Our customers press pool-chlorine granules into tablets on old machines that are slow and spill dust. We want to offer them a hydraulic tablet press that fills, presses and ejects by itself.

1. Main tablet: 76 mm across, 25 mm thick, 200 g. The granules compact about 2:1.
2. Force: at least 500 kN from above on tablets up to 50 mm thick, and at least 250 kN from below. The operator can set how long the force is held.
3. Fill depth: adjustable by hand up to 180 mm. Less force will do on tablets thicker than 50 mm.
4. Output: at least 7 main tablets a minute without hold time, over two shifts a day.
5. The die's face is 900 to 1200 mm above the floor, for a standing operator.
6. Room: 2450 mm long, 1400 mm deep and 2500 mm high, with doors shut and everything that sticks out included.
7. Mass: at most 2500 kg with oil. A fork truck sets the machine in place.
8. Supplies on site: 380 V three-phase with 25 A fuses, and cooling water at 3 bar. There is no compressed air.
9. Chlorine dust corrodes. Whatever touches the granules, and the outer skins, must withstand it and wipe clean.
10. Nobody may reach the die or a moving ram while the machine runs, and opening a guard stops it. A burst hose must not drop the raised ram.
11. Die and punches can be changed without dismantling the frame.
12. We expect to build 60 a year, at a middle price: cost matters, but a press that stands still costs the customer more.

We are a general machine builder with cutting, welding, machining, sheet-metal and assembly shops. Outside firms supply castings, forgings, mouldings, heat treatment, plating, hydraulics and controls.

The designer's answer:

**Force and daylight**

I start with the top cylinder. I want to work at 240 bar, where ordinary industrial pumps and valves are at home. A 160 mm bore gives 20,106 mm² x 24 MPa = 483 kN, just short of the 500 asked. The next size, 180 mm, gives 611 kN. I rate the press at 588 kN, or 60 tonnes, which needs 231 bar. From below, a 125 mm bore gives 12,272 mm² x 24 MPa = 294 kN.

A tablet 50 mm thick starts as 100 mm of granules, so its top ends 50 mm down the die. The upper punch has a stroke of 165 mm and stands 102 mm above the die when raised, so it enters by 63 mm. For deeper fills the lower ram rises to meet it, and the force is then the lower ram's 294 kN. A 180 mm fill makes a tablet 90 mm high, which still passes under the raised punch.

**Where the force goes**

A C-frame would be open on three sides, which suits a feeder. But 500 kN acting 300 mm in front of the frame's neutral line bends it with 150 kN m, and the tilt goes straight to the punch. My punch tip is 75.86 mm in a 76 mm die, 0.07 mm a side. Four columns around the die stretch evenly instead. Each takes 611 / 4 = 153 kN.

The crown sits on a shoulder of each column and is clamped there with 190 kN, so a stroke doesn't lift it. That puts 190,000 N / 2105 mm² = 90 MPa in the thread's relief of a drilled column. Tightening M60 nuts that far by spanner is hopeless, so small jack screws in each nut do it.

The lower ram can't hold the top force on oil: 588 kN on its piston is 479 bar. A second 180 mm cylinder could, but oil gives and valves leak, and each millimetre of fill is 4 g of tablet. So the lower platen lands on a steel collar that screws up and down the lower barrel, 4 mm a turn, with a locknut. The collar sets the fill from 0 to 200 mm and carries the full force down to the base plate. At zero fill only 45 mm of its thread is engaged, which shears at about 50 MPa. The bed between the platens then stays out of this loop: it takes the die's friction and the weight of press and feeder.

The top barrel pushes up on the crown through a collar of its own. Hanging it on its eight M10 screws would put 76 kN on each, far beyond them; as it is, they only carry the cylinder and the pull of the rising ram. I bore it from solid 42CrMo4. Two shifts at 8 strokes a minute make about 1.9 million pulses in 250 days, and I don't want a welded cap under that.

**One pump on a 25 A supply**

Pressing at 588 kN and 57 mm/s would take 34 kW, and the supply gives about 16 kVA. But the full force is needed only over the last few millimetres. A power-limited piston pump on a 7.5 kW motor delivers 88 l/min at low pressure and about 16 l/min at 240 bar, where the oil carries 240 x 16 / 600 = 6.4 kW. A solenoid on the pump sets the flow for each stroke.

With no air on site, the feed shoe runs on the same oil, through a bought 40 mm cylinder at 40 bar. The shoe moves 250 mm, pushes the last tablet to the chute and refills the die before it returns.

For a 50 mm fill the strokes take 0.9 s shoe forward, 0.6 s punch down, 0.9 s shoe back, 2.6 s pressing, 1.8 s lifting and 0.6 s ejecting. That is 7.4 s, or 8 a minute.

The power unit can't stand behind the press, because the feed cylinder already reaches 348 mm behind the cabinet. It goes beside the press in one cabinet 2040 mm long, with a 220 litre tank, which is 2.5 minutes of full flow, and a water cooler.

Oil for the top cylinder rises inside the two rear columns, and most of the press's cables come down inside the front right one. That keeps hoses out of the space around the die. The counterbalance valve screws directly onto the cylinder's rod port, so no hose carries the raised ram.

**Dust, hands and tooling**

The shoe and spout are 316 stainless, the feed plate, chute and outer skins 304, the hopper HDPE. Die and punches are hardened 440C, because they must resist wear as well. The columns are chromed, since bushes run on them. The shoe slides on a PTFE wiper, and sprung bars follow 2 mm of wear.

Polycarbonate doors close the press, and each is watched by a coded switch in the safety circuit. So are the two cabinet doors to the lower ram. The tank's door and lid have none, so that valves can be set with the pump running; a welded partition shuts the lower ram off from that bay.

For a tool change the upper punch comes off first. That opens 217 mm under the platen, and the 210 mm die lifts out through the feed plate. With the stop run down and the lower ram lowered, the lower punch clears the bed and leaves by the cabinet door.

**Making sixty a year**

Sixty a year doesn't repay patterns for crown, bed and platens, so they are flame-cut from S355 plate and milled. Columns, barrels, rods and nuts are turned; the columns are also chromed and ground, and three of them gun-drilled. The base is sawn box section, welded, under laser-cut and folded 1.5 mm skins. The panes are routed. The hopper is the one moulding, and rotational moulding needs only a cheap tool.

I buy motor, pump, valves, feed cylinder, cooler, filters, hoses, seals, switches, electrics and door fittings.

Assembly runs upwards. The lower cylinder, columns, lower platen and bed are built on the base plate and lowered into the welded base. Guard posts, die holder and feeder follow. Crown, top cylinder and upper platen come down over the columns as one head, and the nuts are tightened. Then come the power unit and piping, spout and hopper, die and upper punch, and last the wiring, panels and doors.

**Check against the brief**

- Main tablet: met in width, by the 76 mm die; its thickness and weight are to be tested on real granules.
- Force: met, 588 kN from above (500 asked) with 63 mm of punch entry (50 needed), and 294 kN from below (250 asked). A pilot check valve holds the pressure for the set time.
- Fill: met, 200 mm (180 asked). Beyond about 126 mm the force drops to 294 kN. Tablets taller than about 78 mm don't pass the doors' notch over the chute, and until that notch is raised they are taken out by hand with the press stopped.
- Output: 8 a minute by calculation, to be tested. One second of hold brings it to 7.
- Die's face: met, 1070 mm, between 900 and 1200.
- Room: still to be shown with the tunnel guard on; without it about 2190 x 1265 x 2212 mm. Chute, feed cylinder and hopper forks set the last two.
- Mass: met, about 2200 of 2500 kg with oil. Four pads under the base take the forks.
- Supplies: met in running. The motor draws 15 A, the controls at most 4 A, and nothing uses air. The motor's starting surge on 25 A fuses is to be tested; if they blow, it needs a soft starter. The cooler's need of water over two shifts has to be worked out.
- Corrosion: to be tested, and wiping clean is missed. The hardened 440C of die and punches, and the painted and chromed steel around them, are the likeliest to suffer; what does must be coated or changed. The spout's felt and the cloth sleeve don't wipe clean, and must give way to something smooth. Grease can ignite pool chlorine: how to keep it off the granules has to be worked out.
- Reach: missed. The doors are notched for the chute, and an arm can reach the die, less than 300 mm behind the notch. So the press must bring its own tunnel guard over the chute, with its mouth 850 mm from die and rams (ISO 13857). Straight out that overruns the 1400 mm of depth, so it has to bend across a front door and lift off, watched by its own coded switch, to let that door open; whether tablets push each other round the bend is to be tested. The thin rod that works the upper ram's position switches moves above the crown, where a hand could get at it, so a folded cover closes it in against the switches' post. Under the cabinet 128 mm would lie open behind the base plate, enough for an arm to get toward the lower platen. A sheet welded between the rails leaves 5 mm round the plate, and 9 mm at its right side.
- Opening a guard: every door to the press cuts the motor and the valves; how fast the rams then stop is to be tested. If a hand is quicker (ISO 13855), the doors need locks.
- Burst hose: met for the upper ram, by the valve on its cylinder: 10 bar on 13,175 mm² holds 13 kN, and the whole head weighs 4.4 kN. The lower ram is held at the manifold, so a burst hose lets it sink onto its stop. Its pilot check valve must move onto the cylinder foot's lift port, and its 240 bar relief valve with it, or the top ram could drive the oil shut in there to 479 bar; room and lines for both have to be worked out.
- Tool change: met, with 217 mm for the 210 mm die, and 30 mm between lowered punch and bed.
- Price: not costed; that and the standstills for worn parts have to be worked out.

Two more points stay open. The chute falls only 7 degrees, so tablets push each other along, and the last of a batch are taken out by hand with the press stopped. The buyer must be asked whether that will do, or the chute made steeper. And the top barrel is slim for its duty: I estimate a peak near 270 MPa at its collar, with about 1.4 in hand against fatigue, still to be tested. That one can't stay, because a cracked collar would let the barrel shoot up through the crown. It must get thicker there; by how much has to be worked out, and the crown's bore grows with it.

**Open points**

Not yet in the model that follows, and each holds up its release:
- tunnel guard over the chute
- check and relief valves on the cylinder foot
- thicker top barrel
- higher notch over the chute
- smooth spout wiper and sleeve
- a way to keep grease off the granules

design.py (build123d, millimetres) builds the pieces and their assembly, and ends with product, the parts list, where each made piece names the folder of its shop programs. Its other words: bodies: what moves as one, the first standing still; joins: how the copies of a body hold; joints: a tree, each at 0 in the pose drawn; stops: copies that meet at the end of a range; order: each copy with the way it comes from, and how far; show: about six seconds of the product at work; carries: the load of its use; yearly: how many are made in a year; spec: the ratings, loads, sizes and flows of such a product; drives: what moves each axis; tools: tool points with their payload; harnesses: wires and cables with their ends, holds and runs, cut to length; fills: oil, gas, sand, potting or vacuum in a vessel, not drawn. Part 1 of 9:

FILE: design.py
"""Four-column hydraulic tablet press, 60 t, on a stainless cabinet that holds its power unit."""

import itertools
from collections import namedtuple
from math import acos, atan2, cos, degrees, hypot, radians, sin, tan

from build123d import *


RIGHT, LEFT, BACK, FRONT, UP, DOWN = (1, 0, 0), (-1, 0, 0), (0, 1, 0), (0, -1, 0), (0, 0, 1), (0, 0, -1)
SIDES = (-1, 1)
ORIGIN = (0, 0, 0)


def level(points, z):
    return [(x, y, z) for x, y in points]


def circle_of(d, count, start=0):
    return [(d / 2 * cos(radians(start + k * 360 / count)), d / 2 * sin(radians(start + k * 360 / count))) for k in range(count)]


# ---- Standard sizes
PITCH = {3: 0.5, 4: 0.7, 5: 0.8, 6: 1, 8: 1.25, 10: 1.5, 12: 1.75, 16: 2, 24: 3}
CLEAR = {3: 3.4, 4: 4.5, 5: 5.5, 6: 6.6, 8: 9, 10: 11, 12: 13.5, 16: 17.5}
CAP_HEAD = {3: 5.5, 4: 7, 5: 8.5, 6: 10, 8: 13, 10: 16, 12: 18, 16: 24}
HEAD_ROOM = {d: d + 1 for d in CAP_HEAD}
HEX_KEY = {3: 2.5, 4: 3, 5: 4, 6: 5, 8: 6, 10: 8, 12: 10, 16: 14}
SMALL_KEY = {4: 2.5, 5: 3, 6: 4, 8: 5}
NUT = {4: (7, 3.2), 5: (8, 4.7), 6: (10, 5.2), 8: (13, 6.8), 12: (18, 10.8)}
RIVET_NUT, RIVET_NUT_HEAD, RIVET_NUT_FOLD = {4: (6, 8), 5: (7, 9)}, 0.5, 1.2  # hole and length as set; heights of the head and of the fold
# Pipe threads to ISO 228: diameter, pitch, depth of the port, hexagon and bore of a fitting, outside of its hose
G14, G38, G12, G34 = (13.16, 1.337, 13, 19, 4, 8), (16.66, 1.337, 13, 22, 9, 17), (20.96, 1.814, 15, 27, 13, 22), (26.44, 1.814, 17, 32, 19, 30)
G114, G112 = (41.91, 2.309, 21, 50, 32, 44), (47.8, 2.309, 24)
# Swivel nuts on 60 degree cones (ISO 8434-6): how far each stands from the port or the elbow's corner, and its thread's length
SWIVEL_NUT = {G14: (11, 7), G38: (11, 8), G12: (12, 9), G34: (15, 11), G114: (22, 15)}
RUN_PLAY, SEAT_PLAY, PRESS_FIT = 0.06, 0.05, 0.06
SPOT_FACE_D, HEAD_SUNK = 40, 0.5
LEAD_IN, ROOT_R, TICK_DEPTH = 1.5, 1, 0.4
GROOVE_WIDTH, GROOVE_DEPTH = 1.3, 0.8  # of an O-ring's cord
GASKET_T, GASKET_SET = 2, 1.6  # flat rubber, as cut and as squeezed
LIFT_THREAD, LIFT_DEPTH = 12, 24  # for eye bolts

# ---- Cabinet
LENGTH, DEPTH, SKIRT_Z, DECK_Z = 2040, 830, 115, 900
SKIN, CORNER_GAP = 1.5, 0.2
DECK_FOLD, DECK_R, SILL_H = 70, 3, 75
OPENING_Z0, OPENING_Z1 = SKIRT_Z + SILL_H, DECK_Z - DECK_FOLD
OPENING_H, OPENING_Z = OPENING_Z1 - OPENING_Z0, (OPENING_Z0 + OPENING_Z1) / 2
POST, RAIL_H, TUBE_WALL, TUBE_R, WELD_VENT = 70, 50, 5, 8, 5.5  # box sections under the skins
CORNER = SKIN + POST
MIDDLE_X, MIDDLE_SKIN_W = 679, 72
POST_XS, POST_YS = (SKIN + POST / 2, MIDDLE_X, LENGTH - SKIN - POST / 2), (SKIN + POST / 2, DEPTH - SKIN - POST / 2)
FRAME_Z0, FRAME_Z1 = 138, DECK_Z - SKIN
RAIL_ZS = (FRAME_Z0 + RAIL_H / 2, FRAME_Z1 - RAIL_H / 2)
SHORT_RAIL, LONG_RAIL, CROSS_RAIL = MIDDLE_X - POST / 2 - CORNER, LENGTH - CORNER - MIDDLE_X - POST / 2, DEPTH - 2 * CORNER
BEARER, BED_BOLT_X = 35, 200
PARTITION_T, PARTITION_ZS, PARTITION_NOTCH = 2, (173, 862), (18, 70)
PARTITION_HOSES, PARTITION_CABLE = {54: [(713, 493), (626, 420)], 46: [(680, 257), (370, 215)]}, (166, 425)  # holes: y, z
PARTITION_X = MIDDLE_X - POST / 2 - PARTITION_T
FLOOR_SHEET_Z, FLOOR_SHEET_GAP, FLOOR_SHEET_R = 150, 5, 35
FOOT_PLATE, FOOT_PLATE_T = 105, 20
FOOT_D, FOOT_H, FOOT_STEM_D, FOOT_THREAD, FOOT_STUD = 88, 48, 52, 24, 45
TOMMY_HOLE = (12, [(0, FOOT_STEM_D / 2, FOOT_H + 35)], FRONT, 25)
FOOT_SHOULDER, FOOT_IN = FRAME_Z0 - FOOT_PLATE_T, SKIN + FOOT_PLATE / 2
FEET = [(x, y) for y in (FOOT_IN, DEPTH - FOOT_IN) for x in (FOOT_IN, MIDDLE_X, LENGTH - FOOT_IN)]
FORK_PAD, FORK_PAD_WALL, FORK_PAD_L, FORK_XS = (50, 30), 4, 220, (390, 1090)  # to either side of the centre of mass
LID_L, LID_W, LID_H, LID_X, LID_Y = 1278, 705, 75, 1341, 422.5
HATCH_L, HATCH_W = 1230, 672
LID_PEGS = [(LID_X + i * (LID_L / 2 - 9), LID_Y + j * (LID_W / 2 - 9)) for i in SIDES for j in SIDES]

# ---- Doors and panels
GAP, DOOR_FOLD = 3, 20
NARROW_BAY, WIDE_BAY = MIDDLE_X - MIDDLE_SKIN_W / 2 - CORNER, LENGTH - CORNER - MIDDLE_X - MIDDLE_SKIN_W / 2
DOOR_H, DOOR_HINGE_SPAN = OPENING_H - 2 * GAP, 408
HINGE_L, HINGE_W, HINGE_T, KNUCKLE_D, HINGE_HOLE_X, HINGE_HOLE_STEP = 75, 50, 2, 9, 15, 27
DOOR_SWING, SHORT_SWING = 180, 166  # the front right pane ends at the stop button
LATCH_L, LATCH_W, LATCH_IN, LATCH_CUT, LATCH_BUTTON, LATCH_REACH = 88, 24, 58, (20, 78), 22, 50
STRIKE_W, STRIKE_T, STOP_BAR_W, LATCH_GRIP, LATCH_RAMP = 25, 3, 30, 25, 2.5
STRIKE_IN, STRIKE_H, STRIKE_UP = LATCH_GRIP - STRIKE_T, FRAME_Z1 - FRAME_Z0 - 2 * RAIL_H, (FRAME_Z0 + FRAME_Z1) / 2 - OPENING_Z
STOP_BARS = [(0, j * (STRIKE_H - STOP_BAR_W) / 2) for j in SIDES]
FOAM_W, DOOR_FOAM_T, BOX_FOAM_T = 9, 3, 5  # tapes of 4 and 7, as the shut doors press them
STIFFENER_W, STIFFENER_H, LONG_STIFFENER, SHORT_STIFFENER, STIFFENER_DOWN, LID_STIFFENER_Y = 40, 15, 1100, 400, 90, 60
INTERLOCK_X, INTERLOCK_Z, INTERLOCK_GAP, INTERLOCK_TAB_H, INTERLOCK_TAB_T = 596, 740, 2.5, 100, 5
INTERLOCK_L, INTERLOCK_W, INTERLOCK_H, INTERLOCK_EAR, INTERLOCK_STUD_L, INTERLOCK_BOLTS = 88, 25, 13, 3, 10, [(0, -39), (0, 39)]
INTERLOCK_IN = SKIN + 2 * INTERLOCK_H + INTERLOCK_GAP
GAUGE_XS, GAUGE_Z, PORTHOLE_D, TRIM_W, TRIM_T = (972, 1283), 765, 72, 9, 2
LEVEL_X, LEVEL_Z, LEVEL_WINDOW = 1564, 524, (50, 124)
TAB_W, TAB_H, TAB_T, TAB_SPAN = 40, 60, 10, 480
REAR_PANEL_X = MIDDLE_X + POST / 2 + LONG_RAIL / 2
FEED_BULKHEADS, WATER_BULKHEADS = [(800, 700), (860, 700)], [(1895, 654), (1895, 698)]  # x, z
VENT_SLOT, VENT_STEP, VENT_X, VENT_Z = (120, 6), (140, 16), 1560, 720

# ---- Press frame
PRESS_X, PRESS_Y = 390, 370
COLUMN_X, COLUMN_Y = 180, 195
COLUMNS = [(i * COLUMN_X, j * COLUMN_Y) for j in SIDES for i in SIDES]
GUARD_W, GUARD_D, TABLE_Z, ROOF_Z, ROOF_FOLD = 600, 650, 980, 1505, 68
GUARD_POST, GUARD_WALL, GUARD_POST_R, GUARD_PLUG_T, PANE_T = 70, 2, 3, 6, 6
GUARD_POSTS = [(i * (GUARD_W - GUARD_POST) / 2, j * (GUARD_D - GUARD_POST) / 2) for j in SIDES for i in SIDES]
BED_W, BED_D, BED_T, BED_R = GUARD_W - 4 * SKIN, GUARD_D - 4 * SKIN, TABLE_Z - SKIN - DECK_Z, 8
BED_TOP = DECK_Z + BED_T
BED_BOLT_Y = PRESS_Y - CORNER - BEARER / 2
BED_BOLTS = [(i * BED_BOLT_X, j * BED_BOLT_Y) for j in SIDES for i in SIDES]
CROWN_T, CROWN_NOTCH, CROWN_NOTCH_R = 80, 2 * (GUARD_POST + 4), 12.5
CROWN_CORNERS = [(i * GUARD_W / 2, j * GUARD_D / 2) for i in SIDES for j in SIDES]
CROWN_TOP = ROOF_Z - SKIN
CROWN_Z = CROWN_TOP - CROWN_T
SLAB_W, SLAB_D = 490, 520
BASE_PLATE_Z, BASE_PLATE_T, NUT_POCKET_D, NUT_POCKET_H = 120, 75, 104, 35
BASE_PLATE_TOP, BOTTOM_NUT_Z = BASE_PLATE_Z + BASE_PLATE_T, BASE_PLATE_Z + NUT_POCKET_H
SLAB_EYES = [(i * 215, j * 75) for i in SIDES for j in SIDES]
COLUMN_D, COLUMN_LOW_D, COLUMN_SEAT_D, COLUMN_BED_D = 70, 85, 60.5, 74
END_THREAD, BED_THREAD = (60, 3), (72, 1.5)  # the collars' core, 70.4, passes over the guide
NUT_D, TOP_NUT_H, LOCKNUT_H, COLLAR_D, COLLAR_H = 90, 44, 16, 98, 48
BOTTOM_NUT_D, BOTTOM_NUT_H = 100, 40
THRUST_WASHER_BORE, THRUST_WASHER_T, JACK_GAP, JACK_SCREWS = 61, 5, 1, circle_of(80, 6)
TOP_JACK_THREAD, TOP_JACK_L, TOP_JACK_HOLE, TOP_JACK_SCREWS = 8, 20, 8.5, [at for k, at in enumerate(circle_of(75, 16)) if k % 4]
SHOULDER_BREAK, CROWN_SEAT_BREAK = 0.4, 0.7  # they leave the crown 745 mm2 on each column's shoulder
TOP_NUT_Z = CROWN_TOP + THRUST_WASHER_T + JACK_GAP
# Holes for pin spanners: height, diameter, depth, number
TOP_NUT_HOLES, LOCKNUT_HOLES, COLLAR_HOLES = (27, 12, 8, 4), (LOCKNUT_H / 2, 6, 8, 2), (COLLAR_H / 2, 10, 7, 4)
COLUMN_Z0, COLUMN_Z1, BED_THREAD_Z = BOTTOM_NUT_Z - THRUST_WASHER_T - JACK_GAP - BOTTOM_NUT_H, 1570, TABLE_Z + COLLAR_H + 10
OIL_WAY_D, CABLE_WAY_D, COLUMN_PORT_Z, CABLE_WINDOW, CONDUIT_THREAD = 20, 20, 420, 110, (25, 1.5)
COLUMN_PORT_TURN, COLUMN_PORT_SEAT, COLUMN_MOUTH = 40, 38, 17
COLUMN_L = COLUMN_Z1 - COLUMN_Z0
# Threads of a column: size, tip and the end of its relief
COLUMN_SCREWS = [(END_THREAD, COLUMN_Z0, BOTTOM_NUT_Z + 14), (BED_THREAD, BED_THREAD_Z, TABLE_Z - 13), (END_THREAD, COLUMN_Z1, ROOF_Z - 14)]
EYES = [(215, -98), (215, 102), (-228, -122), (-190, 118)]  # they lift the head of 450 kg off the columns
EYE_TURNS = (100, 25, 30, 126)

# ---- Upper ram
UPPER_STROKE, UPPER_BORE, UPPER_ROD_D = 165, 180, 125
BARREL_D, BARREL_Z, CYLINDER_TOP = 203, 1390, 1860
BARREL_FLANGE_D, BARREL_SCREW, BARREL_BOLTS = 300, 10, circle_of(276, 8, 22.5)
BARREL_SEAT_D, BARREL_SEAT_H, BARREL_COLLAR_D, BARREL_COLLAR_H, BARREL_EYES = 228, 48, 256, 24, [(0, -60), (0, 60)]
BARREL_ROOT_R, BARREL_ROOF_R, ROOF_RECESS_D, FLANGE_DRAW = 8, 25, 100, 0.5
UPPER_PISTON_Z, UPPER_PISTON_H, UPPER_PISTON_THREAD = 1725, 80, (90, 3)
UPPER_GLAND_THREAD, UPPER_GLAND_THREAD_L, UPPER_GLAND_BODY, UPPER_GLAND_NECK_D = (185, 3), 45, 130, 150
UPPER_GLAND_H = UPPER_PISTON_Z - UPPER_STROKE - BARREL_Z
UPPER_GLAND_HOLES = (10, level(circle_of(162, 4), 0), UP, 12)  # for a face spanner
ROD_PORT_Z, CAP_PORT_Z, CAP_FLAT, ROD_PORT_SEAT, ROD_PAD_W = 1540, 1835, 95, 106, 32
# Seal grooves: where each begins, its width and its depth
UPPER_GLAND_GROOVES = {"wiper": [(4, 8, 5)], "seal": [(22, 15, 7.5)], "band": [(50, 25, 2.5), (95, 25, 2.5)]}
UPPER_PISTON_GROOVES = {"seal": [(20, 14, 8)], "band": [(4, 10, 2.5), (40, 10, 2.5)]}
UPPER_GLAND_RING, UPPER_GLAND_RING_Z, UPPER_PISTON_RING = (172, 5), 112, (102, 3)  # O-rings: bore, cord
UPPER_PISTON_SCREW, LOWER_PISTON_SCREW = (8, 16, 45), (6, 12, 9)  # set screws under a wear band: thread, length, height
BACKUP_T = 1.5
SEAL_RELIEF, SEAL_RAMP, ROD_RELIEF_H, OIL_GROOVE_H = 2.5, 4, 24, 10  # where a piston's seal passes a port on its way in
METAL_GAP = 0.5  # on the diameter, between the parts that the wear bands keep apart
PLATEN_Z, PLATEN_T, PLATEN_NOTCH, PLATEN_NOTCH_R, PLATEN_WEB, PLATEN_CHAMFER = 1287, 50, 230, 15, 220, 35
PLATEN_TOP = PLATEN_Z + PLATEN_T
BUSH_SEAT_D, BUSH_THREAD, BUSH_HEAD_D, BUSH_HEAD_H, RING_NUT_D, RING_NUT_H = 86, (85, 2), 96, 20, 132, 22
NIPPLE_Z, NIPPLE_THREAD, NIPPLE_DEPTH, BUSH_SEAT_H = 34, 6, 8, 43
RING_NUT_HOLES, BUSH_GREASE_HOLES = (RING_NUT_H / 2, 8, 10, 4), (NIPPLE_Z, 4, 7, 2)
RING_NUT_LIP, COLUMN_WIPER_D, LINER_D, LINER_L, LINER_Z = 6, 80, 75, 80, -15
BUSH_TOP = PLATEN_T + RING_NUT_H - RING_NUT_LIP - 0.5
ROD_FLANGE_D, ROD_FLANGE_T, ROD_BOLTS = 245, 25, circle_of(200, 6)
UPPER_ROD_TOP = UPPER_PISTON_Z + UPPER_PISTON_H - 3
SPLIT_RING_BORE, SPLIT_RING_D, SPLIT_RING_Z, SPLIT_RING_T, SPLIT_RING_GAP = 109, 145, 8, 8, 2
FLAG_AT, FLAG_ROD_D, FLAG_ROD_TOP, FLAG_D, FLAG_H, FLAG_Z = (206, -30), 12, 1786, 28, 18, 1760
FLAG_HOLE, CROWN_BORE = FLAG_ROD_D + 4, BARREL_SEAT_D + 0.1
SENSOR_POST_X, SENSOR_POST_W, SENSOR_POST_H, SENSOR_POST_FOLD, SENSOR_POST_T, SENSOR_IN = 135, 46, 307, 52, 3, 20
SENSOR_ZS, SENSOR_L, SENSOR_GAP, SENSOR_HOLE = (1775, 1546), 56, 1.5, 12.5
FLAG_ROD_STUD, FLAG_ROD_THREAD_L = 16, 32
FLAG_FLAT_Z, FLAG_FLAT_L, FLAG_FLAT_X = SENSOR_ZS[1] + UPPER_STROKE - PLATEN_TOP, 20, -2
FLAG_SCREW = (5, [(0, FLAG_D / 2, FLAG_H / 2)], FRONT, 9)
SENSOR_POST_BOLTS = [(SENSOR_POST_X - 3 + i * 9, FLAG_AT[1]) for i in SIDES]
ROD_COVER_AT, ROD_COVER_W, ROD_COVER_H, ROD_COVER_D, ROD_COVER_FOOT = (225, -36.5), 58, 295, 66, 26
ROD_COVER_BOLT, ROD_COVER_BOLT_OUT = 18, 13
ROD_COVER_BOLTS = [(ROD_COVER_AT[0] + ROD_COVER_BOLT_OUT, ROD_COVER_AT[1] + i * ROD_COVER_BOLT) for i in SIDES]
PIPE_D, PIPE_WALL, PIPE_R, UNION_H, UNION_SOCKET = 30, 4, 60, 50, 27
PIPE_CREST_Z = 1702
UNION_THREAD_D, UNION_NUT, UNION_NUT_H = 42, 50, 24  # ISO 8434-1, heavy series 30S: a pipe's end is straight for twice the nut's height
COLUMN_R, COLUMN_ANGLE = hypot(COLUMN_X, COLUMN_Y), degrees(atan2(COLUMN_Y, COLUMN_X))
ROD_PORT_TURN, CAP_FLAT_Z = 2 * COLUMN_ANGLE - 180, CAP_PORT_Z - 29
ROD_PORT_WAY = Vector(RIGHT).rotate(Axis.Z, ROD_PORT_TURN)
PIPE_Z = COLUMN_Z1 + UNION_H - UNION_SOCKET
# SAE 1 inch flange, code 61 (ISO 6162-1)
PIPE_FLANGE, PIPE_FLANGE_T, PIPE_FLANGE_SOCKET, PIPE_FLANGE_BOLTS = (70, 54), 22, 10, [(i * 26.2, j * 13.1) for i in SIDES for j in SIDES]
PIPE_FLANGE_RING, PIPE_FLANGE_GROOVE, PIPE_FLANGE_GROOVE_H = (32.92, 3.53), (31.2, 39.8), 2.8

# ---- Lower ram
LOWER_STROKE, LOWER_BORE, LOWER_ROD_D = 200, 125, 80
LOWER_PLATEN_Z, LOWER_PLATEN_T, ROD_RECESS, LOWER_ROD_BOLTS = 755, 75, 5, circle_of(54, 6)
LOWER_PLATEN_TOP = LOWER_PLATEN_Z + LOWER_PLATEN_T
LOWER_BUSH_D, LOWER_BUSH_HEAD_D, LOWER_BUSH_HEAD_H = 100, 112, 35
LOWER_BUSH_BORE = COLUMN_LOW_D + 0.1  # closes by 0.05 when pressed in, which leaves 0.11 of play
LOWER_NIPPLE_Z = LOWER_PLATEN_T + 16
LOWER_BUSH_GROOVES = {"grease": [(LOWER_NIPPLE_Z - 4, 8, 1.5)], "wiper": [(LOWER_NIPPLE_Z + 9, 6, 4)]}
CYLINDER_FOOT, CYLINDER_FOOT_T, CYLINDER_FOOT_R, FOOT_SPIGOT_H = 250, 40, 10, 5
FOOT_BOLTS = [(i * 105, j * 105) for i in SIDES for j in SIDES]
FOOT_PORT_Z = BASE_PLATE_TOP + CYLINDER_FOOT_T / 2
LOWER_BARREL_Z, LOWER_BARREL_TOP, LOWER_BARREL_CIRCLE, TRANSFER_D = BASE_PLATE_TOP + CYLINDER_FOOT_T, 550, 156, 10
LOWER_BARREL_BOLTS = [at for k, at in enumerate(circle_of(LOWER_BARREL_CIRCLE, 16)) if k % 4]
TRANSFER_AT, CAP_WAY_AT, FOOT_SPIGOT_BORE = (LOWER_BARREL_CIRCLE / 2, 0), (0, 38), 105
FOOT_DOWELS, DOWEL_D, DOWEL_SLIP_D, DOWEL_L = [(105, 60), (-105, -60)], 12, 12.02, 40
LOWER_PISTON_H, LOWER_PISTON_THREAD = 48, (56, 3)
LOWER_GLAND_Z, LOWER_GLAND_THREAD, LOWER_GLAND_THREAD_L, LOWER_GLAND_NOSE = 490, (135, 2), 28, (105, 14)
LOWER_GLAND_H, LOWER_PISTON_Z = LOWER_BARREL_TOP - LOWER_GLAND_Z, LOWER_GLAND_Z - LOWER_PISTON_H
LOWER_GLAND_HOLES = (8, level(circle_of(113, 4), LOWER_GLAND_H), DOWN, 10)
LOWER_GLAND_GROOVES = {"wiper": [(50, 6, 4)], "seal": [(32, 12, 6)], "band": [(6, 20, 2.5)]}
LOWER_PISTON_GROOVES = {"seal": [(19, 10, 7)], "band": [(4, 10, 2.5), (34, 10, 2.5)]}
LOWER_GLAND_RING, LOWER_GLAND_RING_Z, LOWER_PISTON_RING, FOOT_RING, TRANSFER_RING = (120, 3), 21, (64, 3), (129, 2.5), (12, 2)
FILL, FILL_THREAD, LOWER_BARREL_D = 50, (180, 4), 188
FILL_COLLAR_D, FILL_COLLAR_H, FILL_COLLAR_THREAD_L, FILL_LOCKNUT_H = 215, 250, 70, 25
FILL_COLLAR_HOLES, FILL_LOCKNUT_HOLES, FILL_COLLAR_VENTS = (FILL_COLLAR_THREAD_L / 2, 12, 10, 8), (FILL_LOCKNUT_H / 2, 12, 10, 8), (FILL_COLLAR_H - 30, 8, 18, 4)
FILL_COLLAR_Z = LOWER_PLATEN_Z - FILL - FILL_COLLAR_H
FILL_THREAD_Z = LOWER_PLATEN_Z - LOWER_STROKE - FILL_COLLAR_H - FILL_LOCKNUT_H
FILL_SHOULDER_Z = FILL_THREAD_Z - 3 * FILL_THREAD[1]
DUST_SLEEVE_BORE, DUST_SLEEVE_H, DUST_FLANGE_D, DUST_FLANGE_T, DUST_FLANGE_BOLTS = 220, 205, 270, 3, circle_of(250, 4, 45)
FILL_STEP, FILL_TICK_W = 10, 0.8
FILL_TICKS = [FILL_COLLAR_H - DUST_SLEEVE_H + fill for fill in range(0, LOWER_STROKE + 1, FILL_STEP)]

# ---- Tooling
TABLET_D, PUNCH_PLAY, PUNCH_LAND, PUNCH_STEM_D = 76, 0.14, 30, 74
# The upper tip clears a compact 100 high and enters 63: the full force on tablets to 500 g. On deeper fills the lower ram rises to meet it.
DIE_FACE_Z, UPPER_TIP_Z = 1070, 1172
DIE_Z, DIE_D, DIE_PLAY, DIE_HEAD_D, DIE_HEAD_H = 860, 110, 0.03, 130, 20
DIE_NUT_THREAD, DIE_NUT_D, DIE_NUT_IN, DIE_NUT_SHOULDER = (135, 2), 136, 20, 26
HOLDER_D, HOLDER_FLANGE_D, HOLDER_FLANGE_T, HOLDER_BOLTS, HOLDER_SPIGOT_D, HOLDER_SPIGOT_H = 190, 260, 22, circle_of(236, 8, 22.5), 205, 15
PUNCH_HEAD_D, PUNCH_HEAD_H, BACKING_T, RETAINER_D, RETAINER_T, RETAINER_BOLTS = 96, 15, 10, 140, 25, circle_of(118, 6)
PUNCH_PILOT, PUNCH_NIP, PUNCH_ROOM_D, SHIM_T = 4, 1, PUNCH_HEAD_D + 1, 1  # the head's depth in its platen, and the gap that lets the retainer clamp it
UPPER_POCKET_H, LOWER_POCKET_H = BACKING_T + PUNCH_PILOT, SHIM_T + BACKING_T + PUNCH_PILOT

# ---- Feeder; y is counted from the press axis
FEED_W, FEED_T, FEED_Y0, FEED_Y1 = 190, 19.5, -165, 430
FEED_Z = DIE_FACE_Z - FEED_T
DIE_NUT_Z = FEED_Z - DIE_NUT_IN
FEED_BOLTS = [(i * 45, j * 70) for i in SIDES for j in SIDES]
HOLDER_THREADS = (10, level(FEED_BOLTS, FEED_Z - BED_TOP), DOWN, 23)
DIE_NUT_HOLES = (6, level(circle_of((DIE_D + DIE_NUT_D) / 2, 2), DIE_FACE_Z - DIE_NUT_Z), DOWN, 7)  # for a face spanner
PILLARS, PILLAR_FLATS, PILLAR_THREAD, PILLAR_STUD = [(i * 45, 290) for i in SIDES], 22, (10, 1.5), 22
GUIDE_Y0, GUIDE_Y1, GUIDE_W, GUIDE_H, BAR_W, BAR_T, BAR_Z = -130, 315, 14.8, 12, 23, 15, 1105
STUD_X, SPRING_STUD_YS, MIDDLE_STUD_Y, STUD_D, STUD_THREAD, STUD_TOP_Z = 87.5, (-120, 305), 95, 12, 8, 1152
SPRING_D, SPRING_WIRE, SPRING_H = 14, 2, 20
STUD_TIP_Z = DIE_FACE_Z - 16
STUD_HOLE, STUD_FLATS, STUD_FLAT_ZS = STUD_THREAD + 0.2, 10, (6, 16)
STUD_YS = (*SPRING_STUD_YS, MIDDLE_STUD_Y)
SPRING_STUDS = [(i * STUD_X, y) for i in SIDES for y in SPRING_STUD_YS]
FEED_STROKE, SHOE_W, SHOE_Y0, SHOE_Y1, SHOE_WALL, SHOE_TOP_Z = 250, 140, 125, 320, 10, 1165
SHOE_ROOM, WIPER_T, CUT_OFF_T, RUNNER_W, RUNNER_LAND = SHOE_W - 2 * SHOE_WALL, 8, 3, 10, 60
SHOE_WEAR = 2  # how far the springs follow wiper and runners
SHOE_Z, WIPER_SUNK = DIE_FACE_Z + WIPER_T, SHOE_WEAR + HEAD_SUNK
RUNNER_H = BAR_Z - SHOE_Z
SHOE_H = SHOE_TOP_Z - CUT_OFF_T - SHOE_Z
SHOE_WALL_YS = (SHOE_Y0, FEED_STROKE - SHOE_ROOM / 2 - SHOE_WALL, SHOE_Y1 - SHOE_WALL)
CUT_OFF_Y1 = 2 * FEED_STROKE + 60
WIPER_BOLTS = [(i * (SHOE_W - SHOE_WALL) / 2, y) for i in SIDES for y in (SHOE_Y0 + 25, SHOE_Y1 - 25)]
RUNNER_BOLT_YS = (SHOE_Y0 + 42, SHOE_Y1 - 42)
FEED_AXIS_Z, ROD_END_THREAD, ROD_END_L, SHOE_BOSS_D, SHOE_BOSS_L, ROD_NUT_H = 1115, (16, 1.5), 28, 35, 22, 8
ROD_SHOULDER = FEED_Y1 - SHOE_Y1 - SHOE_BOSS_L - ROD_NUT_H - 2
BRACKET_W, BRACKET_T, BRACKET_H = 150, 30, 88
BRACKET_BOLT_XS, FEED_FLANGE_BOLTS = (-60, -22, 22, 60), [(i * 43.5, j * 20.5) for i in SIDES for j in SIDES]  # ISO 6020-2 flange, bore 40
FEED_CYLINDER_L, FEED_HEAD, FEED_ROD_D, FEED_PORT_YS = 370, 63, 22, (38, 348)
HOOD_W, HOOD_T, HOOD_Y0, HOOD_TAIL_YS, FELT_T, FELT_SET = 156, 8, 187, (336, 398), 8, 6.5
HOOD_Z = SHOE_TOP_Z + FELT_SET
HOOD_BOLT_YS, HOOD_PILLAR_FLATS, HOOD_PILLAR_THREAD, HOOD_PILLAR_STUD = (350, 386), 14, (8, 1.25), 16
HOOD_PILLARS, TAIL_BOLTS = ([(i * x, y) for i in SIDES for y in HOOD_BOLT_YS] for x in (82, 45))
TAIL_COVER_W, TAIL_END_Y, TAIL_COVER_Z, TAIL_SKIRT_Z = FEED_W + 4, CUT_OFF_Y1 + 14, HOOD_Z + HOOD_T + SKIN, FEED_Z - SKIN
TAIL_SLOT, TAIL_FLOOR_FOLD, TAIL_HOSE_HOLE, TAIL_HOSE_AT = 56, 33, 34, (64, 490)
CHUTE_W, CHUTE_L, CHUTE_WALL, CHUTE_SLOPE, CHUTE_TAB, CHUTE_BOLT_X, CHUTE_BOLT_DOWN = 182, 290, 23, 7, 20, 55, 12
CHUTE_Z = DIE_FACE_Z - 0.5

# ---- Guard
PANE_Z0, PANE_Z1, PANE_HINGE_SPAN = TABLE_Z + GAP, ROOF_Z - ROOF_FOLD - GAP, 278
PANE_H, PANE_Z = PANE_Z1 - PANE_Z0, (PANE_Z0 + PANE_Z1) / 2
FRONT_BAY, SIDE_BAY = GUARD_W - 2 * GUARD_POST, GUARD_D - 2 * GUARD_POST
CHUTE_NOTCH_W, CHUTE_NOTCH_ZS = 206, (1030, 1130)
KNOB_X, KNOB_Z, KNOB_BOLT = 28, 1412, 14
CATCH_Y, CATCH_BOLT_X = -GUARD_D / 2 + 20, 35
SWITCH_Z, SWITCH_BOLT, SWITCH_OUT, SWITCH_W, SWITCH_L, SWITCH_T = 1160, 25, 15, 18, 70, 10
BACK_PANE_W, BACK_PANE_T, FEEDER_WINDOW_W, FEEDER_WINDOW_ZS = 520, 8, FEED_W + 6, (FEED_Z - 3, HOOD_Z + HOOD_T + 3)
BACK_PANE_BOLTS = [(i * (FRONT_BAY / 2 + 16), PANE_Z + k * 190) for i in SIDES for k in (-1, 0, 1)]
TAIL_COVER_Y = GUARD_D / 2 + BACK_PANE_T + 1

# ---- Hopper
MAST_Y, MAST_D, MAST_Z0, MAST_Z1 = 343, 27, 1447, 2136
SOCKET_W, SOCKET_D, SOCKET_H, SOCKET_Z = 80, 42, 64, 1438
SOCKET_BOLTS = [(i * 28, SOCKET_Z + z) for i in SIDES for z in (14, 50)]
SWIVEL_D, SWIVEL_WALL, SWIVEL_Z, SWIVEL_CAP_T, HOPPER_TURN = 33.7, 3.2, 2032, 4, 34
SWIVEL_SCREW_Z = SWIVEL_Z + 25
HOOP_R, HOOP_T, HOOP_H, HOOP_Z = 255, 6, 50, 2087
FORK_W, FORK_T, FORK_H, FORK_ANGLE, HOOP_ARC = 20, 6, 125, 6.7, 198
TRUNNION_D, TRUNNION_WALL, TRUNNION_L, TRUNNION_Z = 21.3, 2.6, 125, 2142
RING_D, RING_T, RING_H, RING_Z = 440, 3, 45, 2115
HOPPER_WALL, HOPPER_LIP_D, HOPPER_LIP_T, NECK_D, NECK_Z0, NECK_Z1 = 4, 458, 7, 92, 1640, 1728
HOPPER_KNEE_R, HOPPER_LIP_R, HOPPER_PLAY = 20, 6, 2
HOPPER_D = RING_D - 2 * (RING_T + HOPPER_PLAY)
HOPPER_REACH = HOOP_R + SWIVEL_D / 2
HOPPER_X, HOPPER_Y = HOPPER_REACH * cos(radians(HOPPER_TURN)), MAST_Y + HOPPER_REACH * sin(radians(HOPPER_TURN))
SPOUT_D, SPOUT_WALL, SPOUT_GAP, SPOUT_PANE_GAP = 76.1, 2, 2.5, 3
# The spout's axis falls at 52 degrees from the knee of the cloth sleeve to the shoe's mouth
SPOUT_FOOT, SLEEVE_KNEE, SLEEVE_BEND = Vector(12, FEED_STROKE + 18, SHOE_TOP_Z + SPOUT_GAP), Vector(HOPPER_X, HOPPER_Y, 1562), 105
SPOUT_WAY, SPOUT_L = (SLEEVE_KNEE - SPOUT_FOOT).normalized(), round((SLEEVE_KNEE - SPOUT_FOOT).length) - SLEEVE_BEND
SPOUT_LEAN, SPOUT_TURN = degrees(acos(SPOUT_WAY.Z)), degrees(atan2(SPOUT_WAY.Y, SPOUT_WAY.X))
SPOUT_FLANGE, SPOUT_FLANGE_T, SPOUT_FLANGE_X = (190, 200), 2, 50
SPOUT_FLANGE_Y, SPOUT_FLANGE_Z = TAIL_COVER_Y + 1 + SPOUT_FLANGE_T / 2, TAIL_COVER_Z + 1 + SPOUT_FLANGE[1] / 2
VIBRATOR_ALONG, VIBRATOR_FOOT, VIBRATOR_FOOT_T, VIBRATOR_PAD_T, VIBRATOR_D, VIBRATOR_L, VIBRATOR_BOLTS = 280, (30, 90), 4, 10, 32, 56, [(0, -37), (0, 37)]
VIBRATOR_END = (0, -VIBRATOR_L / 2, VIBRATOR_D / 2 + 2)
CLOTH, BAND_W, BAND_T, NECK_BAND_Z, CUFF_L = 0.8, 12, 1, 1659, 24
# The cloth sleeve above its cuff on the spout: height, inside diameter, shift and lean toward the spout
SLEEVE_ROWS = [(1500, 118, 32, 16), (1548, 130, 13, 0), (1558, 106, 0, 0), (1610, 102, -1, 0), (1654, NECK_D, 0, 0), (1676, NECK_D, 0, 0), (1704, 108, -4, 0), (1724, 102, 0, 0)]

# ---- Control box
DESK_W, DESK_H, DESK_D, DESK_Z = 336, 274, 90, 1365
DESK_X, DESK_Y = PRESS_X + (GUARD_W + DESK_W) / 2, PRESS_Y - GUARD_D / 2
FASCIA_W, FASCIA_H, FASCIA_T = 292, 238, 4
FASCIA_BOLTS = [(i * 135, j * 105) for i in SIDES for j in SIDES]
SCREEN, SCREEN_CUT, SCREEN_X = (200, 146), (192, 138), 19
BUTTONS, BUTTON_HOLE = [(-110, -57), (-110, 3), (-110, 63)], 22.5  # right and down from the middle of the fascia
DESK_BOLTS, DESK_BACK_FOLD, DESK_BACK_BOLT_X = [(down, back) for down in (-100, 100) for back in (20, 50)], 18, 130
DESK_BACK_BOLT_IN = 11
DESK_RAIL_L, DESK_RAIL_BOLT, DESK_RAIL_X, DESK_RAIL_IN, DESK_TERMINALS = 100, 40, -28, 52, (63, 50, 42)
BUTTON_TRAVEL, CONDUIT_GRIP = 4, 10
CONDUIT_D, CONDUIT_BORE, CONDUIT_X, CONDUIT_Y, CONDUIT_GLAND_H, CONDUIT_SOCKET_H = 21.2, 16.5, 762, 92, 44, 12
CONDUIT_WAY = Vector(CONDUIT_X - PRESS_X - COLUMN_X, CONDUIT_Y - PRESS_Y + COLUMN_Y)
HEAD_THREAD, HEAD_STUD, HEAD_D, HEAD_BORE, CONDUIT_OFFSET, LEAD_HOLE, LEAD_OFFSET = (40, 1.5), 12, 44, 18, 7, 11, -11
CONDUIT_SPAN = CONDUIT_WAY.length - CONDUIT_OFFSET
CONDUIT_CORNERS, CONDUIT_BENDS = [(0, 1600), (60, 1636), (163, 1606), (CONDUIT_SPAN, 1562)], (30, 95, 140, 40)

# ---- Electrical box
BOX_W, BOX_H, BOX_D, BOX_Z = 666, 638, 140, 506
BOX_RIM, BOX_BAR_W, BOX_BAR_T = 32, 40, 20
BOX_BAY, BOX_OPENING_H = BOX_W - 2 * BOX_RIM, BOX_H - 2 * BOX_RIM
RIM_TAB, RIM_TAB_T = 28, 6
BOX_WALL_H = BOX_D - SKIN - GASKET_SET
RIM_BOLTS = [(i * ((BOX_W - RIM_TAB) / 2 - SKIN), j * 275) for i in SIDES for j in SIDES]
BOX_BOLT_Y, BOX_BOLT_Z = 280, 260
BOX_BOLTS = [(i * BOX_BOLT_Y, j * BOX_BOLT_Z) for i in SIDES for j in SIDES]
MAINS_GLAND, EARTH_STUD, ISOLATOR = (71, 262), (18, 250), (70, 720)  # out from the cabinet, height
BOX_OUTLETS = [(y, -280) for y in (-125, 20, 135)]
GEAR_PLATE, GEAR_PLATE_T, GEAR_PLATE_UP, GEAR_SPACER = (500, 530), 2, 15, 10
GEAR_BOLTS = [(i * 235, GEAR_PLATE_UP + j * 250) for i in SIDES for j in SIDES]
GEAR_FACE = SKIN + GEAR_SPACER + GEAR_PLATE_T
CONTROL_PITCH, POWER_PITCH = 4.2, 8.2  # of the terminals
DIN_L, DIN_ROWS, DUCT_ROWS, DIN_BOLT = 440, (215, 40, -125), (128, -52), 210
DUCT_W, DUCT_H, DUCT_WALL, DUCT_BEAD = 40, 60, 1.5, 0.6
DUCT_WINDOWS = [[(1, -175, -150), (1, -75, 50), (1, 125, 200)], [(1, -125, -75), (1, -25, 0), (1, 50, 125), (-1, -175, -125), (-1, 0, 50), (-1, 125, 200)]]
# Switchgear: row, place along the rail, width, height, depth
SWITCHGEAR = {
    "Motor breaker": (0, [175], 54, 85, 72),
    "Control breaker": (0, [125], 36, 85, 72),
    "Contactor": (0, [50, 0], 45, 85, 92),
    "Overload relay": (0, [-50], 45, 80, 90),
    "Power supply": (0, [-150], 63, 110, 100),
    "Controller": (1, [-125], 150, 90, 83),
    "Safety relay": (1, [0], 45, 99, 100),
    "Relay bank": (1, [100], 128, 80, 70),
    "Power terminals": (2, [152], 74, 50, 47),
    "Control terminals": (2, [-42], 231, 50, 42),
}

# ---- Power unit
TANK_L, TANK_W, TANK_H, TANK_T, TANK_X, TANK_Y = 1100, 650, 392, 5, 1350, DEPTH / 2
SKID_L, SKID_W, SKID_T, SKID_Y, SKID_BOLT_X = 1200, 60, 10, 255, 575
TANK_Z = FRAME_Z0 + RAIL_H + SKID_T
RIM_W, RIM_T, TANK_LID_T = 35, 10, 12
TANK_TOP = TANK_Z + TANK_H + RIM_T + GASKET_SET + TANK_LID_T
TANK_BOLTS = [(x, j * (TANK_W / 2 - 20)) for j in SIDES for x in (-530, -265, 0, 265, 530)] + [(i * (TANK_L / 2 - 20), 30) for i in SIDES]
BAFFLE_X, BAFFLE_H, OIL_LITRES = 0, 280, 220
SIGHT_X, SIGHT_Z, SIGHT_SPAN, DRAIN_X, DRAIN_Z = LEVEL_X - 4 - TANK_X, 495 - TANK_Z, 127, -380, 34
DRAIN_BOSS_D, DRAIN_BOSS_L, DRAIN_HOLE = 36, 18, 18
CLEAN_OUT_Z, CLEAN_OUT_BORE, CLEAN_OUT_D, CLEAN_OUT_RING_T, CLEAN_OUT_COVER_T, CLEAN_OUT_BOLTS = 200, 250, 320, 15, 6, circle_of(290, 8, 22.5)
# On the tank's lid, from its middle
DAMPER_L, DAMPER_W, DAMPER_H, DAMPER_BOLT = 290, 50, 30, 130
MOTOR_X, MOTOR_Y, MOTOR_AXIS, MOTOR_FEET, MOTOR_FOOT_X = 80, 160, 132, (178, 216), 178  # IEC 132M B35
MOTOR_FLANGE_D, MOTOR_SPIGOT_D, MOTOR_CIRCLE, MOTOR_SHAFT = 300, 230, 265, (38, 80)
PUMP_SPIGOT_D, PUMP_BOLT, PUMP_SHAFT, PUMP_L, PUMP_HALF, PUMP_PORT = 127, 90.5, (31.75, 56), 260, 85, 205  # SAE C
PUMP_COIL_D, PUMP_COIL_L, PUMP_COIL_AT, PUMP_PLUG = 34, 56, (91, 33, 130), (91, 72, 112)
HUB_D, HUB_L, SPIDER_GAP = 80, 40, 24
BELL_L = MOTOR_SHAFT[1] + SPIDER_GAP + PUMP_SHAFT[1]
SHAFT_Z = DAMPER_H + MOTOR_AXIS
DAMPERS = [(MOTOR_X + MOTOR_FOOT_X, MOTOR_Y + j * MOTOR_FEET[1] / 2) for j in SIDES]
DAMPER_BOLTS = [(x + i * DAMPER_BOLT, y) for x, y in DAMPERS for i in SIDES]
SUCTION_AT, SUCTION_L, LEAK_AT = (MOTOR_X - BELL_L - PUMP_PORT, MOTOR_Y), 330, (-420, 240)
SUCTION_Z = SHAFT_Z - PUMP_HALF + G112[2] - SUCTION_L
SUCTION_D, SUCTION_WALL, SUCTION_THREAD_L, LEAK_PIPE_D, LEAK_PIPE_WALL, LEAK_PIPE_L = 48.3, 4, 26, 42.4, 2.6, 250
FILTER_AT, FILLER_AT, COOLER_AT = (240, -245), (450, -255), (340, -55)
FILTER_D, FILLER_D, SUCTION_HOLE, TANK_EYES = 80, 48, 60, [(-490, 265), (-490, -265), (500, -5)]
PUMP_LEAK, ELBOW_H, PUMP_ELBOW_H, COOLER_ELBOW_H = 115, 42, 62, 50
FILTER_BOLTS, FILLER_BOLTS, COOLER_BOLTS = [(-40, -40), (40, 40)], [(-36, 0), (36, 0)], [(i * 50, j * 62) for i in SIDES for j in SIDES]
COOLER_D, COOLER_L, COOLER_AXIS, COOLER_PORT = 96, 300, 62, 100
COOLER_OIL = [((COOLER_PORT, 0, 2 * COOLER_AXIS), DOWN), ((-COOLER_PORT, -COOLER_AXIS, COOLER_AXIS), BACK)]  # inlet and outlet: mouth, way in
COOLER_WATER, FILTER_PORT, RETURN_BOSS_D = [(COOLER_L / 2, 0, COOLER_AXIS + k * 22) for k in SIDES], (0, 62, COOLER_AXIS), 56
COOLER_UNION_L = COOLER_AT[1] - COOLER_AXIS - FILTER_AT[1] - FILTER_PORT[1] - SWIVEL_NUT[G114][0]
GAUGE_PANEL_Y, GAUGE_PANEL_L, GAUGE_PANEL_H, GAUGE_PANEL_T, GAUGE_PANEL_FOLD, GAUGE_D = 92, 400, 204, 3, 60, 68
GAUGE_PANEL_X, GAUGE_PANEL_BOLT, GAUGE_PANEL_BOLT_Y, DIAL_Z = sum(GAUGE_XS) / 2, 100, 138, 775
GAUGE_FLANGE_D, GAUGE_FLANGE_T, GAUGE_BOLTS = 85, 2, circle_of(75, 3, 90)  # EN 837-1, size 63
GAUGE_STUD_L, GAUGE_SOCKET, GAUGE_WASHER, GAUGE_HOLE = 16, 12, (5.2, 9.5, 1.5), 25
GAUGE_PANEL_BOLTS = [(GAUGE_PANEL_X - TANK_X + i * GAUGE_PANEL_BOLT, GAUGE_PANEL_BOLT_Y - TANK_Y) for i in SIDES]
DISTRIBUTOR_L, DISTRIBUTOR_W, DISTRIBUTOR_H, DISTRIBUTOR_NOSE, DISTRIBUTOR_X, DISTRIBUTOR_Z = 150, 50, 20, 12, 1095, 758
DISTRIBUTOR_BOLTS, M12_SOCKETS, M12_MOUTH = [(-68, 0), (62, -17), (62, 17)], [(28 * k - 52, j * 13) for k in range(4) for j in SIDES], DISTRIBUTOR_H + 2
MANIFOLD_L, MANIFOLD_W, MANIFOLD_H, MANIFOLD_AT = 440, 120, 120, (-290, -105)
MANIFOLD_BOLTS, MANIFOLD_EYE = [(x, j * 49) for x in (-197, 181) for j in SIDES], (-20, 0)
P_GALLERY, T_GALLERY, P_GALLERY_D, T_GALLERY_D, WORK_PORT_Z, GAUGE_PORT_Z, TRANSDUCER_X = (0, 24), (27.5, 64), 19, 25, 90, 52, 85
NG10_WAY_D, T_BRIDGE_X = 11, 13
# Valve faces to ISO 4401, from the middle of the bolts: across the spool (x), along it (y)
NG10_BOLTS, NG10_PORTS = [(i * 23, j * 27) for i in SIDES for j in SIDES], {"P": (-16.7, 0), "A": (-1.6, -10.3), "B": (-1.6, 10.3), "T": (9.5, -23.8), "T1": (9.5, 23.8)}
NG6_BOLTS, NG6_PORTS = [(-15.5, -21.5), (-16.25, 19), (16.25, 19), (15.5, -21.5)], {"P": (10.4, 0), "A": (0, -8.8), "B": (0, 8.7), "T": (-10.4, 0)}
NG10_RING, NG6_RING = (13, 16.2, 2), (9.8, 12.8, 1.8)  # the valves' rectangular rings: bore, outside, height
PORT_RING_GRIP = 0.2  # keeps a ring in its counterbore while the valve is set down
FEED_STATION, LOWER_STATION, UPPER_STATION, RELIEF_STATION = -155, -70, 30, 130
GAUGE_PORT_XS = [station + NG10_PORTS["A"][0] for station in (LOWER_STATION, UPPER_STATION)]
NG10_PLATE, NG6_PLATE, NG10_GRIP, NG6_GRIP = 50, 40, 30, 42
# Work ports of the manifold: place, thread, stand-off of the hose elbow
WORK_PORTS = {"Feed": (FEED_STATION, G38, 32), "Lower": (LOWER_STATION - 6, G34, 62), "Upper": (UPPER_STATION - 6, G34, 100)}
WORK_BAR, HOSE_GRIP = 240, 22
# Clamps to DIN 3015-1, group 4: length, height, and between the screws
HOSE_CLAMP, CLAMP_W, CLAMP_GAP, CLAMP_WELL, CLAMP_PLATE_T, CLAMP_NUT_H = {G34: (59, 42, 40)}, 30, 0.6, 13, 3, 9.5
HOSE_BAR_W, HOSE_BAR_T = 50, 8
EJECT_HOSE_X, EJECT_HOSE_Z = TANK_X - TANK_L / 2 - CLAMP_PLATE_T - HOSE_CLAMP[G34][1] / 2, 280
GROMMET_HOLE, GROMMET_BORE, OUTLET_HOLE = 28, 17, 28

# ---- Cable ways
TIE_ROD_D, LONG_ROD_X0, LONG_ROD_X1, LONG_ROD_Y, CROSS_ROD = 8, 652, 2030, 77, (700, 760)
RAIL_TOP, RAIL_UNDERSIDE = FRAME_Z0 + RAIL_H, FRAME_Z1 - RAIL_H

UPRIGHT_RODS = [(MIDDLE_X, 130), *[(1981, DEPTH / 2 + y) for y, _ in BOX_OUTLETS]]
SMALL_HOLE, SMALL_BORE, POST_HOLE_Z, SHOE_LEAD_AT = 16, 11, 1410, (745, 700)
SHOE_SWITCH_Y, EJECT_SWITCH_Z, SWITCH_TAB_X, SWITCH_TAB_W = 548, LOWER_PLATEN_TOP - 3, 658, 36
TIE_MOUNT, TIE_MOUNT_H, FEED_TIE_X, EARTH_TIE_OUT, INTERLOCK_TIE_X = 20, 4.5, 234, 95, 665
BOND_ON_BOX, BOND_ON_DOOR, BOND_STUD_L, STUD_FLANGE_T, LUG_T = (-215, 75), (75, -40), 16, 0.8, 1
BOND_LUG_Z = STUD_FLANGE_T + NUT[6][1]


# ---- Features that many pieces share


def facing(point, way, x_dir=None):
    """A place whose z axis points along way."""
    return Location(Plane(point, x_dir=x_dir, z_dir=way))


def shifted(points, by):
    return [(x + by[0], y + by[1]) for x, y in points]


def both(size):
    return (-size / 2, size / 2)


def block(xs, ys, zs, mode=Mode.ADD):
    with Locations((min(xs), min(ys), min(zs))):
        Box(*(abs(b - a) for a, b in (xs, ys, zs)), align=Align.MIN, mode=mode)


def slab(w, d, zs, r=0, at=(0, 0), mode=Mode.ADD):
    with BuildSketch(Plane.XY.offset(min(zs))) as outline, Locations(at):
        RectangleRounded(w, d, r) if r else Rectangle(w, d)
    extrude(outline.sketch, abs(zs[1] - zs[0]), mode=mode)


def boss(d, starts, way, length, mode=Mode.ADD):
    with Locations(*[facing(start, way) for start in starts]):
        Cylinder(d / 2, length, align=(Align.CENTER, Align.CENTER, Align.MIN), mode=mode)


def hexagon(flats, start, way, length, mode=Mode.ADD):
    with BuildSketch(Plane(start, z_dir=way)) as outline:
        RegularPolygon(flats / 2, 6, major_radius=False)
    extrude(outline.sketch, length, mode=mode)


def bore(d, starts, way, depth):
    boss(d, starts, way, depth, Mode.SUBTRACT)


def drill(d, starts, way, depth):
    """Blind holes that end in the drill's point."""
    with BuildPart() as tool:
        turned([(0, 0), (d, 0), (d, depth), (0, depth + 0.3 * d)])
    with Locations(*[facing(start, way) for start in starts]):
        add(tool.part, mode=Mode.SUBTRACT)


def core_drill(d, pitch):
    """The stock drill for a tapped hole."""
    return round(d - pitch + 0.01, 1) if d - pitch < 13 else int(2 * (d - pitch)) / 2


def tap(d, starts, way, depth, pitch=None):
    """Blind threads, with three pitches of core hole below them."""
    pitch = pitch or PITCH[d]
    drill(core_drill(d, pitch), starts, way, depth + 3 * pitch)
    bore(d, starts, way, depth)


def taps(rows):
    for row in rows:
        tap(*row)


def lifting_threads(points, z):
    return (LIFT_THREAD, level(points, z), DOWN, LIFT_DEPTH)


def port(thread, starts, way):
    bore(thread[0], starts, way, thread[2])


def tapped_port(thread, starts, way):
    tap(thread[0], starts, way, thread[2], thread[1])


def seats(d, points, height, lead_in=LEAD_IN):
    """Bores through a slab on z = 0, with a lead-in at both mouths."""
    with BuildPart() as tool:
        turned([(0, 0), (d + 2 * lead_in, 0), (d, lead_in), (d, height - lead_in), (d + 2 * lead_in, height), (0, height)])
    with Locations(*points):
        add(tool.part, mode=Mode.SUBTRACT)


def screw_end(thread, tip, shoulder):
    """The outline of an outside thread, from its chamfered tip to the end of its relief (DIN 76)."""
    (d, pitch), way = thread, 1 if shoulder > tip else -1
    neck = round(d - 1.5 * pitch, 1)
    slope, relief = way * (d - neck) / 2, shoulder - way * 2 * pitch
    return [(neck, tip), (d, tip + slope), (d, relief - slope), (neck, relief), (neck, shoulder)]


def screw_socket(thread, mouth, floor):
    """The outline of an inside thread, from its chamfered mouth to the end of its relief."""
    (d, pitch), way = thread, 1 if floor > mouth else -1
    relief = floor - way * 2 * pitch
    return [(d + 2, mouth), (d, mouth + way), (d, relief), (d + 0.5, relief), (d + 0.5, floor)]


def rims(part, *corners):
    """The circular edges about z at these (diameter, height) corners."""
    return [edge for edge in part.edges().filter_by(GeomType.CIRCLE) for d, z in corners if abs(2 * edge.radius - d) + (edge.arc_center - Vector(0, 0, z)).length < 0.001]


def turned(profile, base=0, mode=Mode.ADD):
    """Revolves (diameter, height) points about z; heights count from base."""
    with BuildSketch(Plane.XZ) as section:
        with BuildLine():
            Polyline(*[(d / 2, z - base) for d, z in profile], close=True)
        make_face()
    revolve(section.sketch, Axis.Z, mode=mode)


def ring(inner, outer, z, height, mode=Mode.ADD):
    turned([(inner, z), (outer, z), (outer, z + height), (inner, z + height)], mode=mode)


def grooves(table, d, outward):
    """Seal grooves that reach outward (1) or inward (-1) from the sealed diameter d."""
    for z, width, depth in sum(table.values(), []):
        ring(d, d + 2 * outward * depth, z, width, Mode.SUBTRACT)


def face_groove(o_ring, z, into, at=(0, 0)):
    """An O-ring's groove in a flat face, for a squeeze of a fifth."""
    d, cord = o_ring
    with BuildSketch(Plane.XY.offset(z)) as outline, Locations(at):
        Circle(d / 2 + GROOVE_WIDTH * cord)
        Circle(d / 2, mode=Mode.SUBTRACT)
    extrude(outline.sketch, into * GROOVE_DEPTH * cord, mode=Mode.SUBTRACT)


def spanner_holes(outer, z, d, depth, count=4):
    for x, y in circle_of(outer, count):
        drill(d, [(x, y, z)], (-x, -y, 0), depth)


def flange(at, outward, length, depth, t=SKIN, ears=0, r=None):
    """A square fold of inside radius r or t, rising from a sheet on z = 0; at is the middle of its outer corner."""
    plane, outer = Plane((*at, 0), x_dir=outward, z_dir=Vector(outward).cross(Vector(UP))), t + (r or t)
    with BuildSketch(plane) as bend, Locations((-outer, outer)):
        Circle(outer)
        Circle(outer - t, mode=Mode.SUBTRACT)
        Rectangle(outer, outer, align=(Align.MIN, Align.MAX), mode=Mode.INTERSECT)
    extrude(bend.sketch, length / 2, both=True)
    with BuildSketch(plane) as wall, Locations((0, outer)):
        Rectangle(t, depth - outer, align=(Align.MAX, Align.MIN))
    extrude(wall.sketch, length / 2 + ears, both=True)


def tray(w, h, depth, x=0, r=SKIN):
    """A sheet with four folds and closed corners; its outer face lies on z = 0."""
    floor_w, floor_h = (size - 2 * (r + SKIN) for size in (w, h))
    slab(floor_w, floor_h, (0, SKIN), at=(x, 0))
    for side in SIDES:
        flange((x, side * h / 2), (0, side, 0), floor_w, depth, ears=r + SKIN, r=r)
        flange((x + side * w / 2, 0), (side, 0, 0), floor_h, depth, ears=r - CORNER_GAP, r=r)


def box_section(w, h, wall, r, length):
    slab(w, h, (0, length), r)
    slab(w - 2 * wall, h - 2 * wall, (0, length), r - wall, mode=Mode.SUBTRACT)
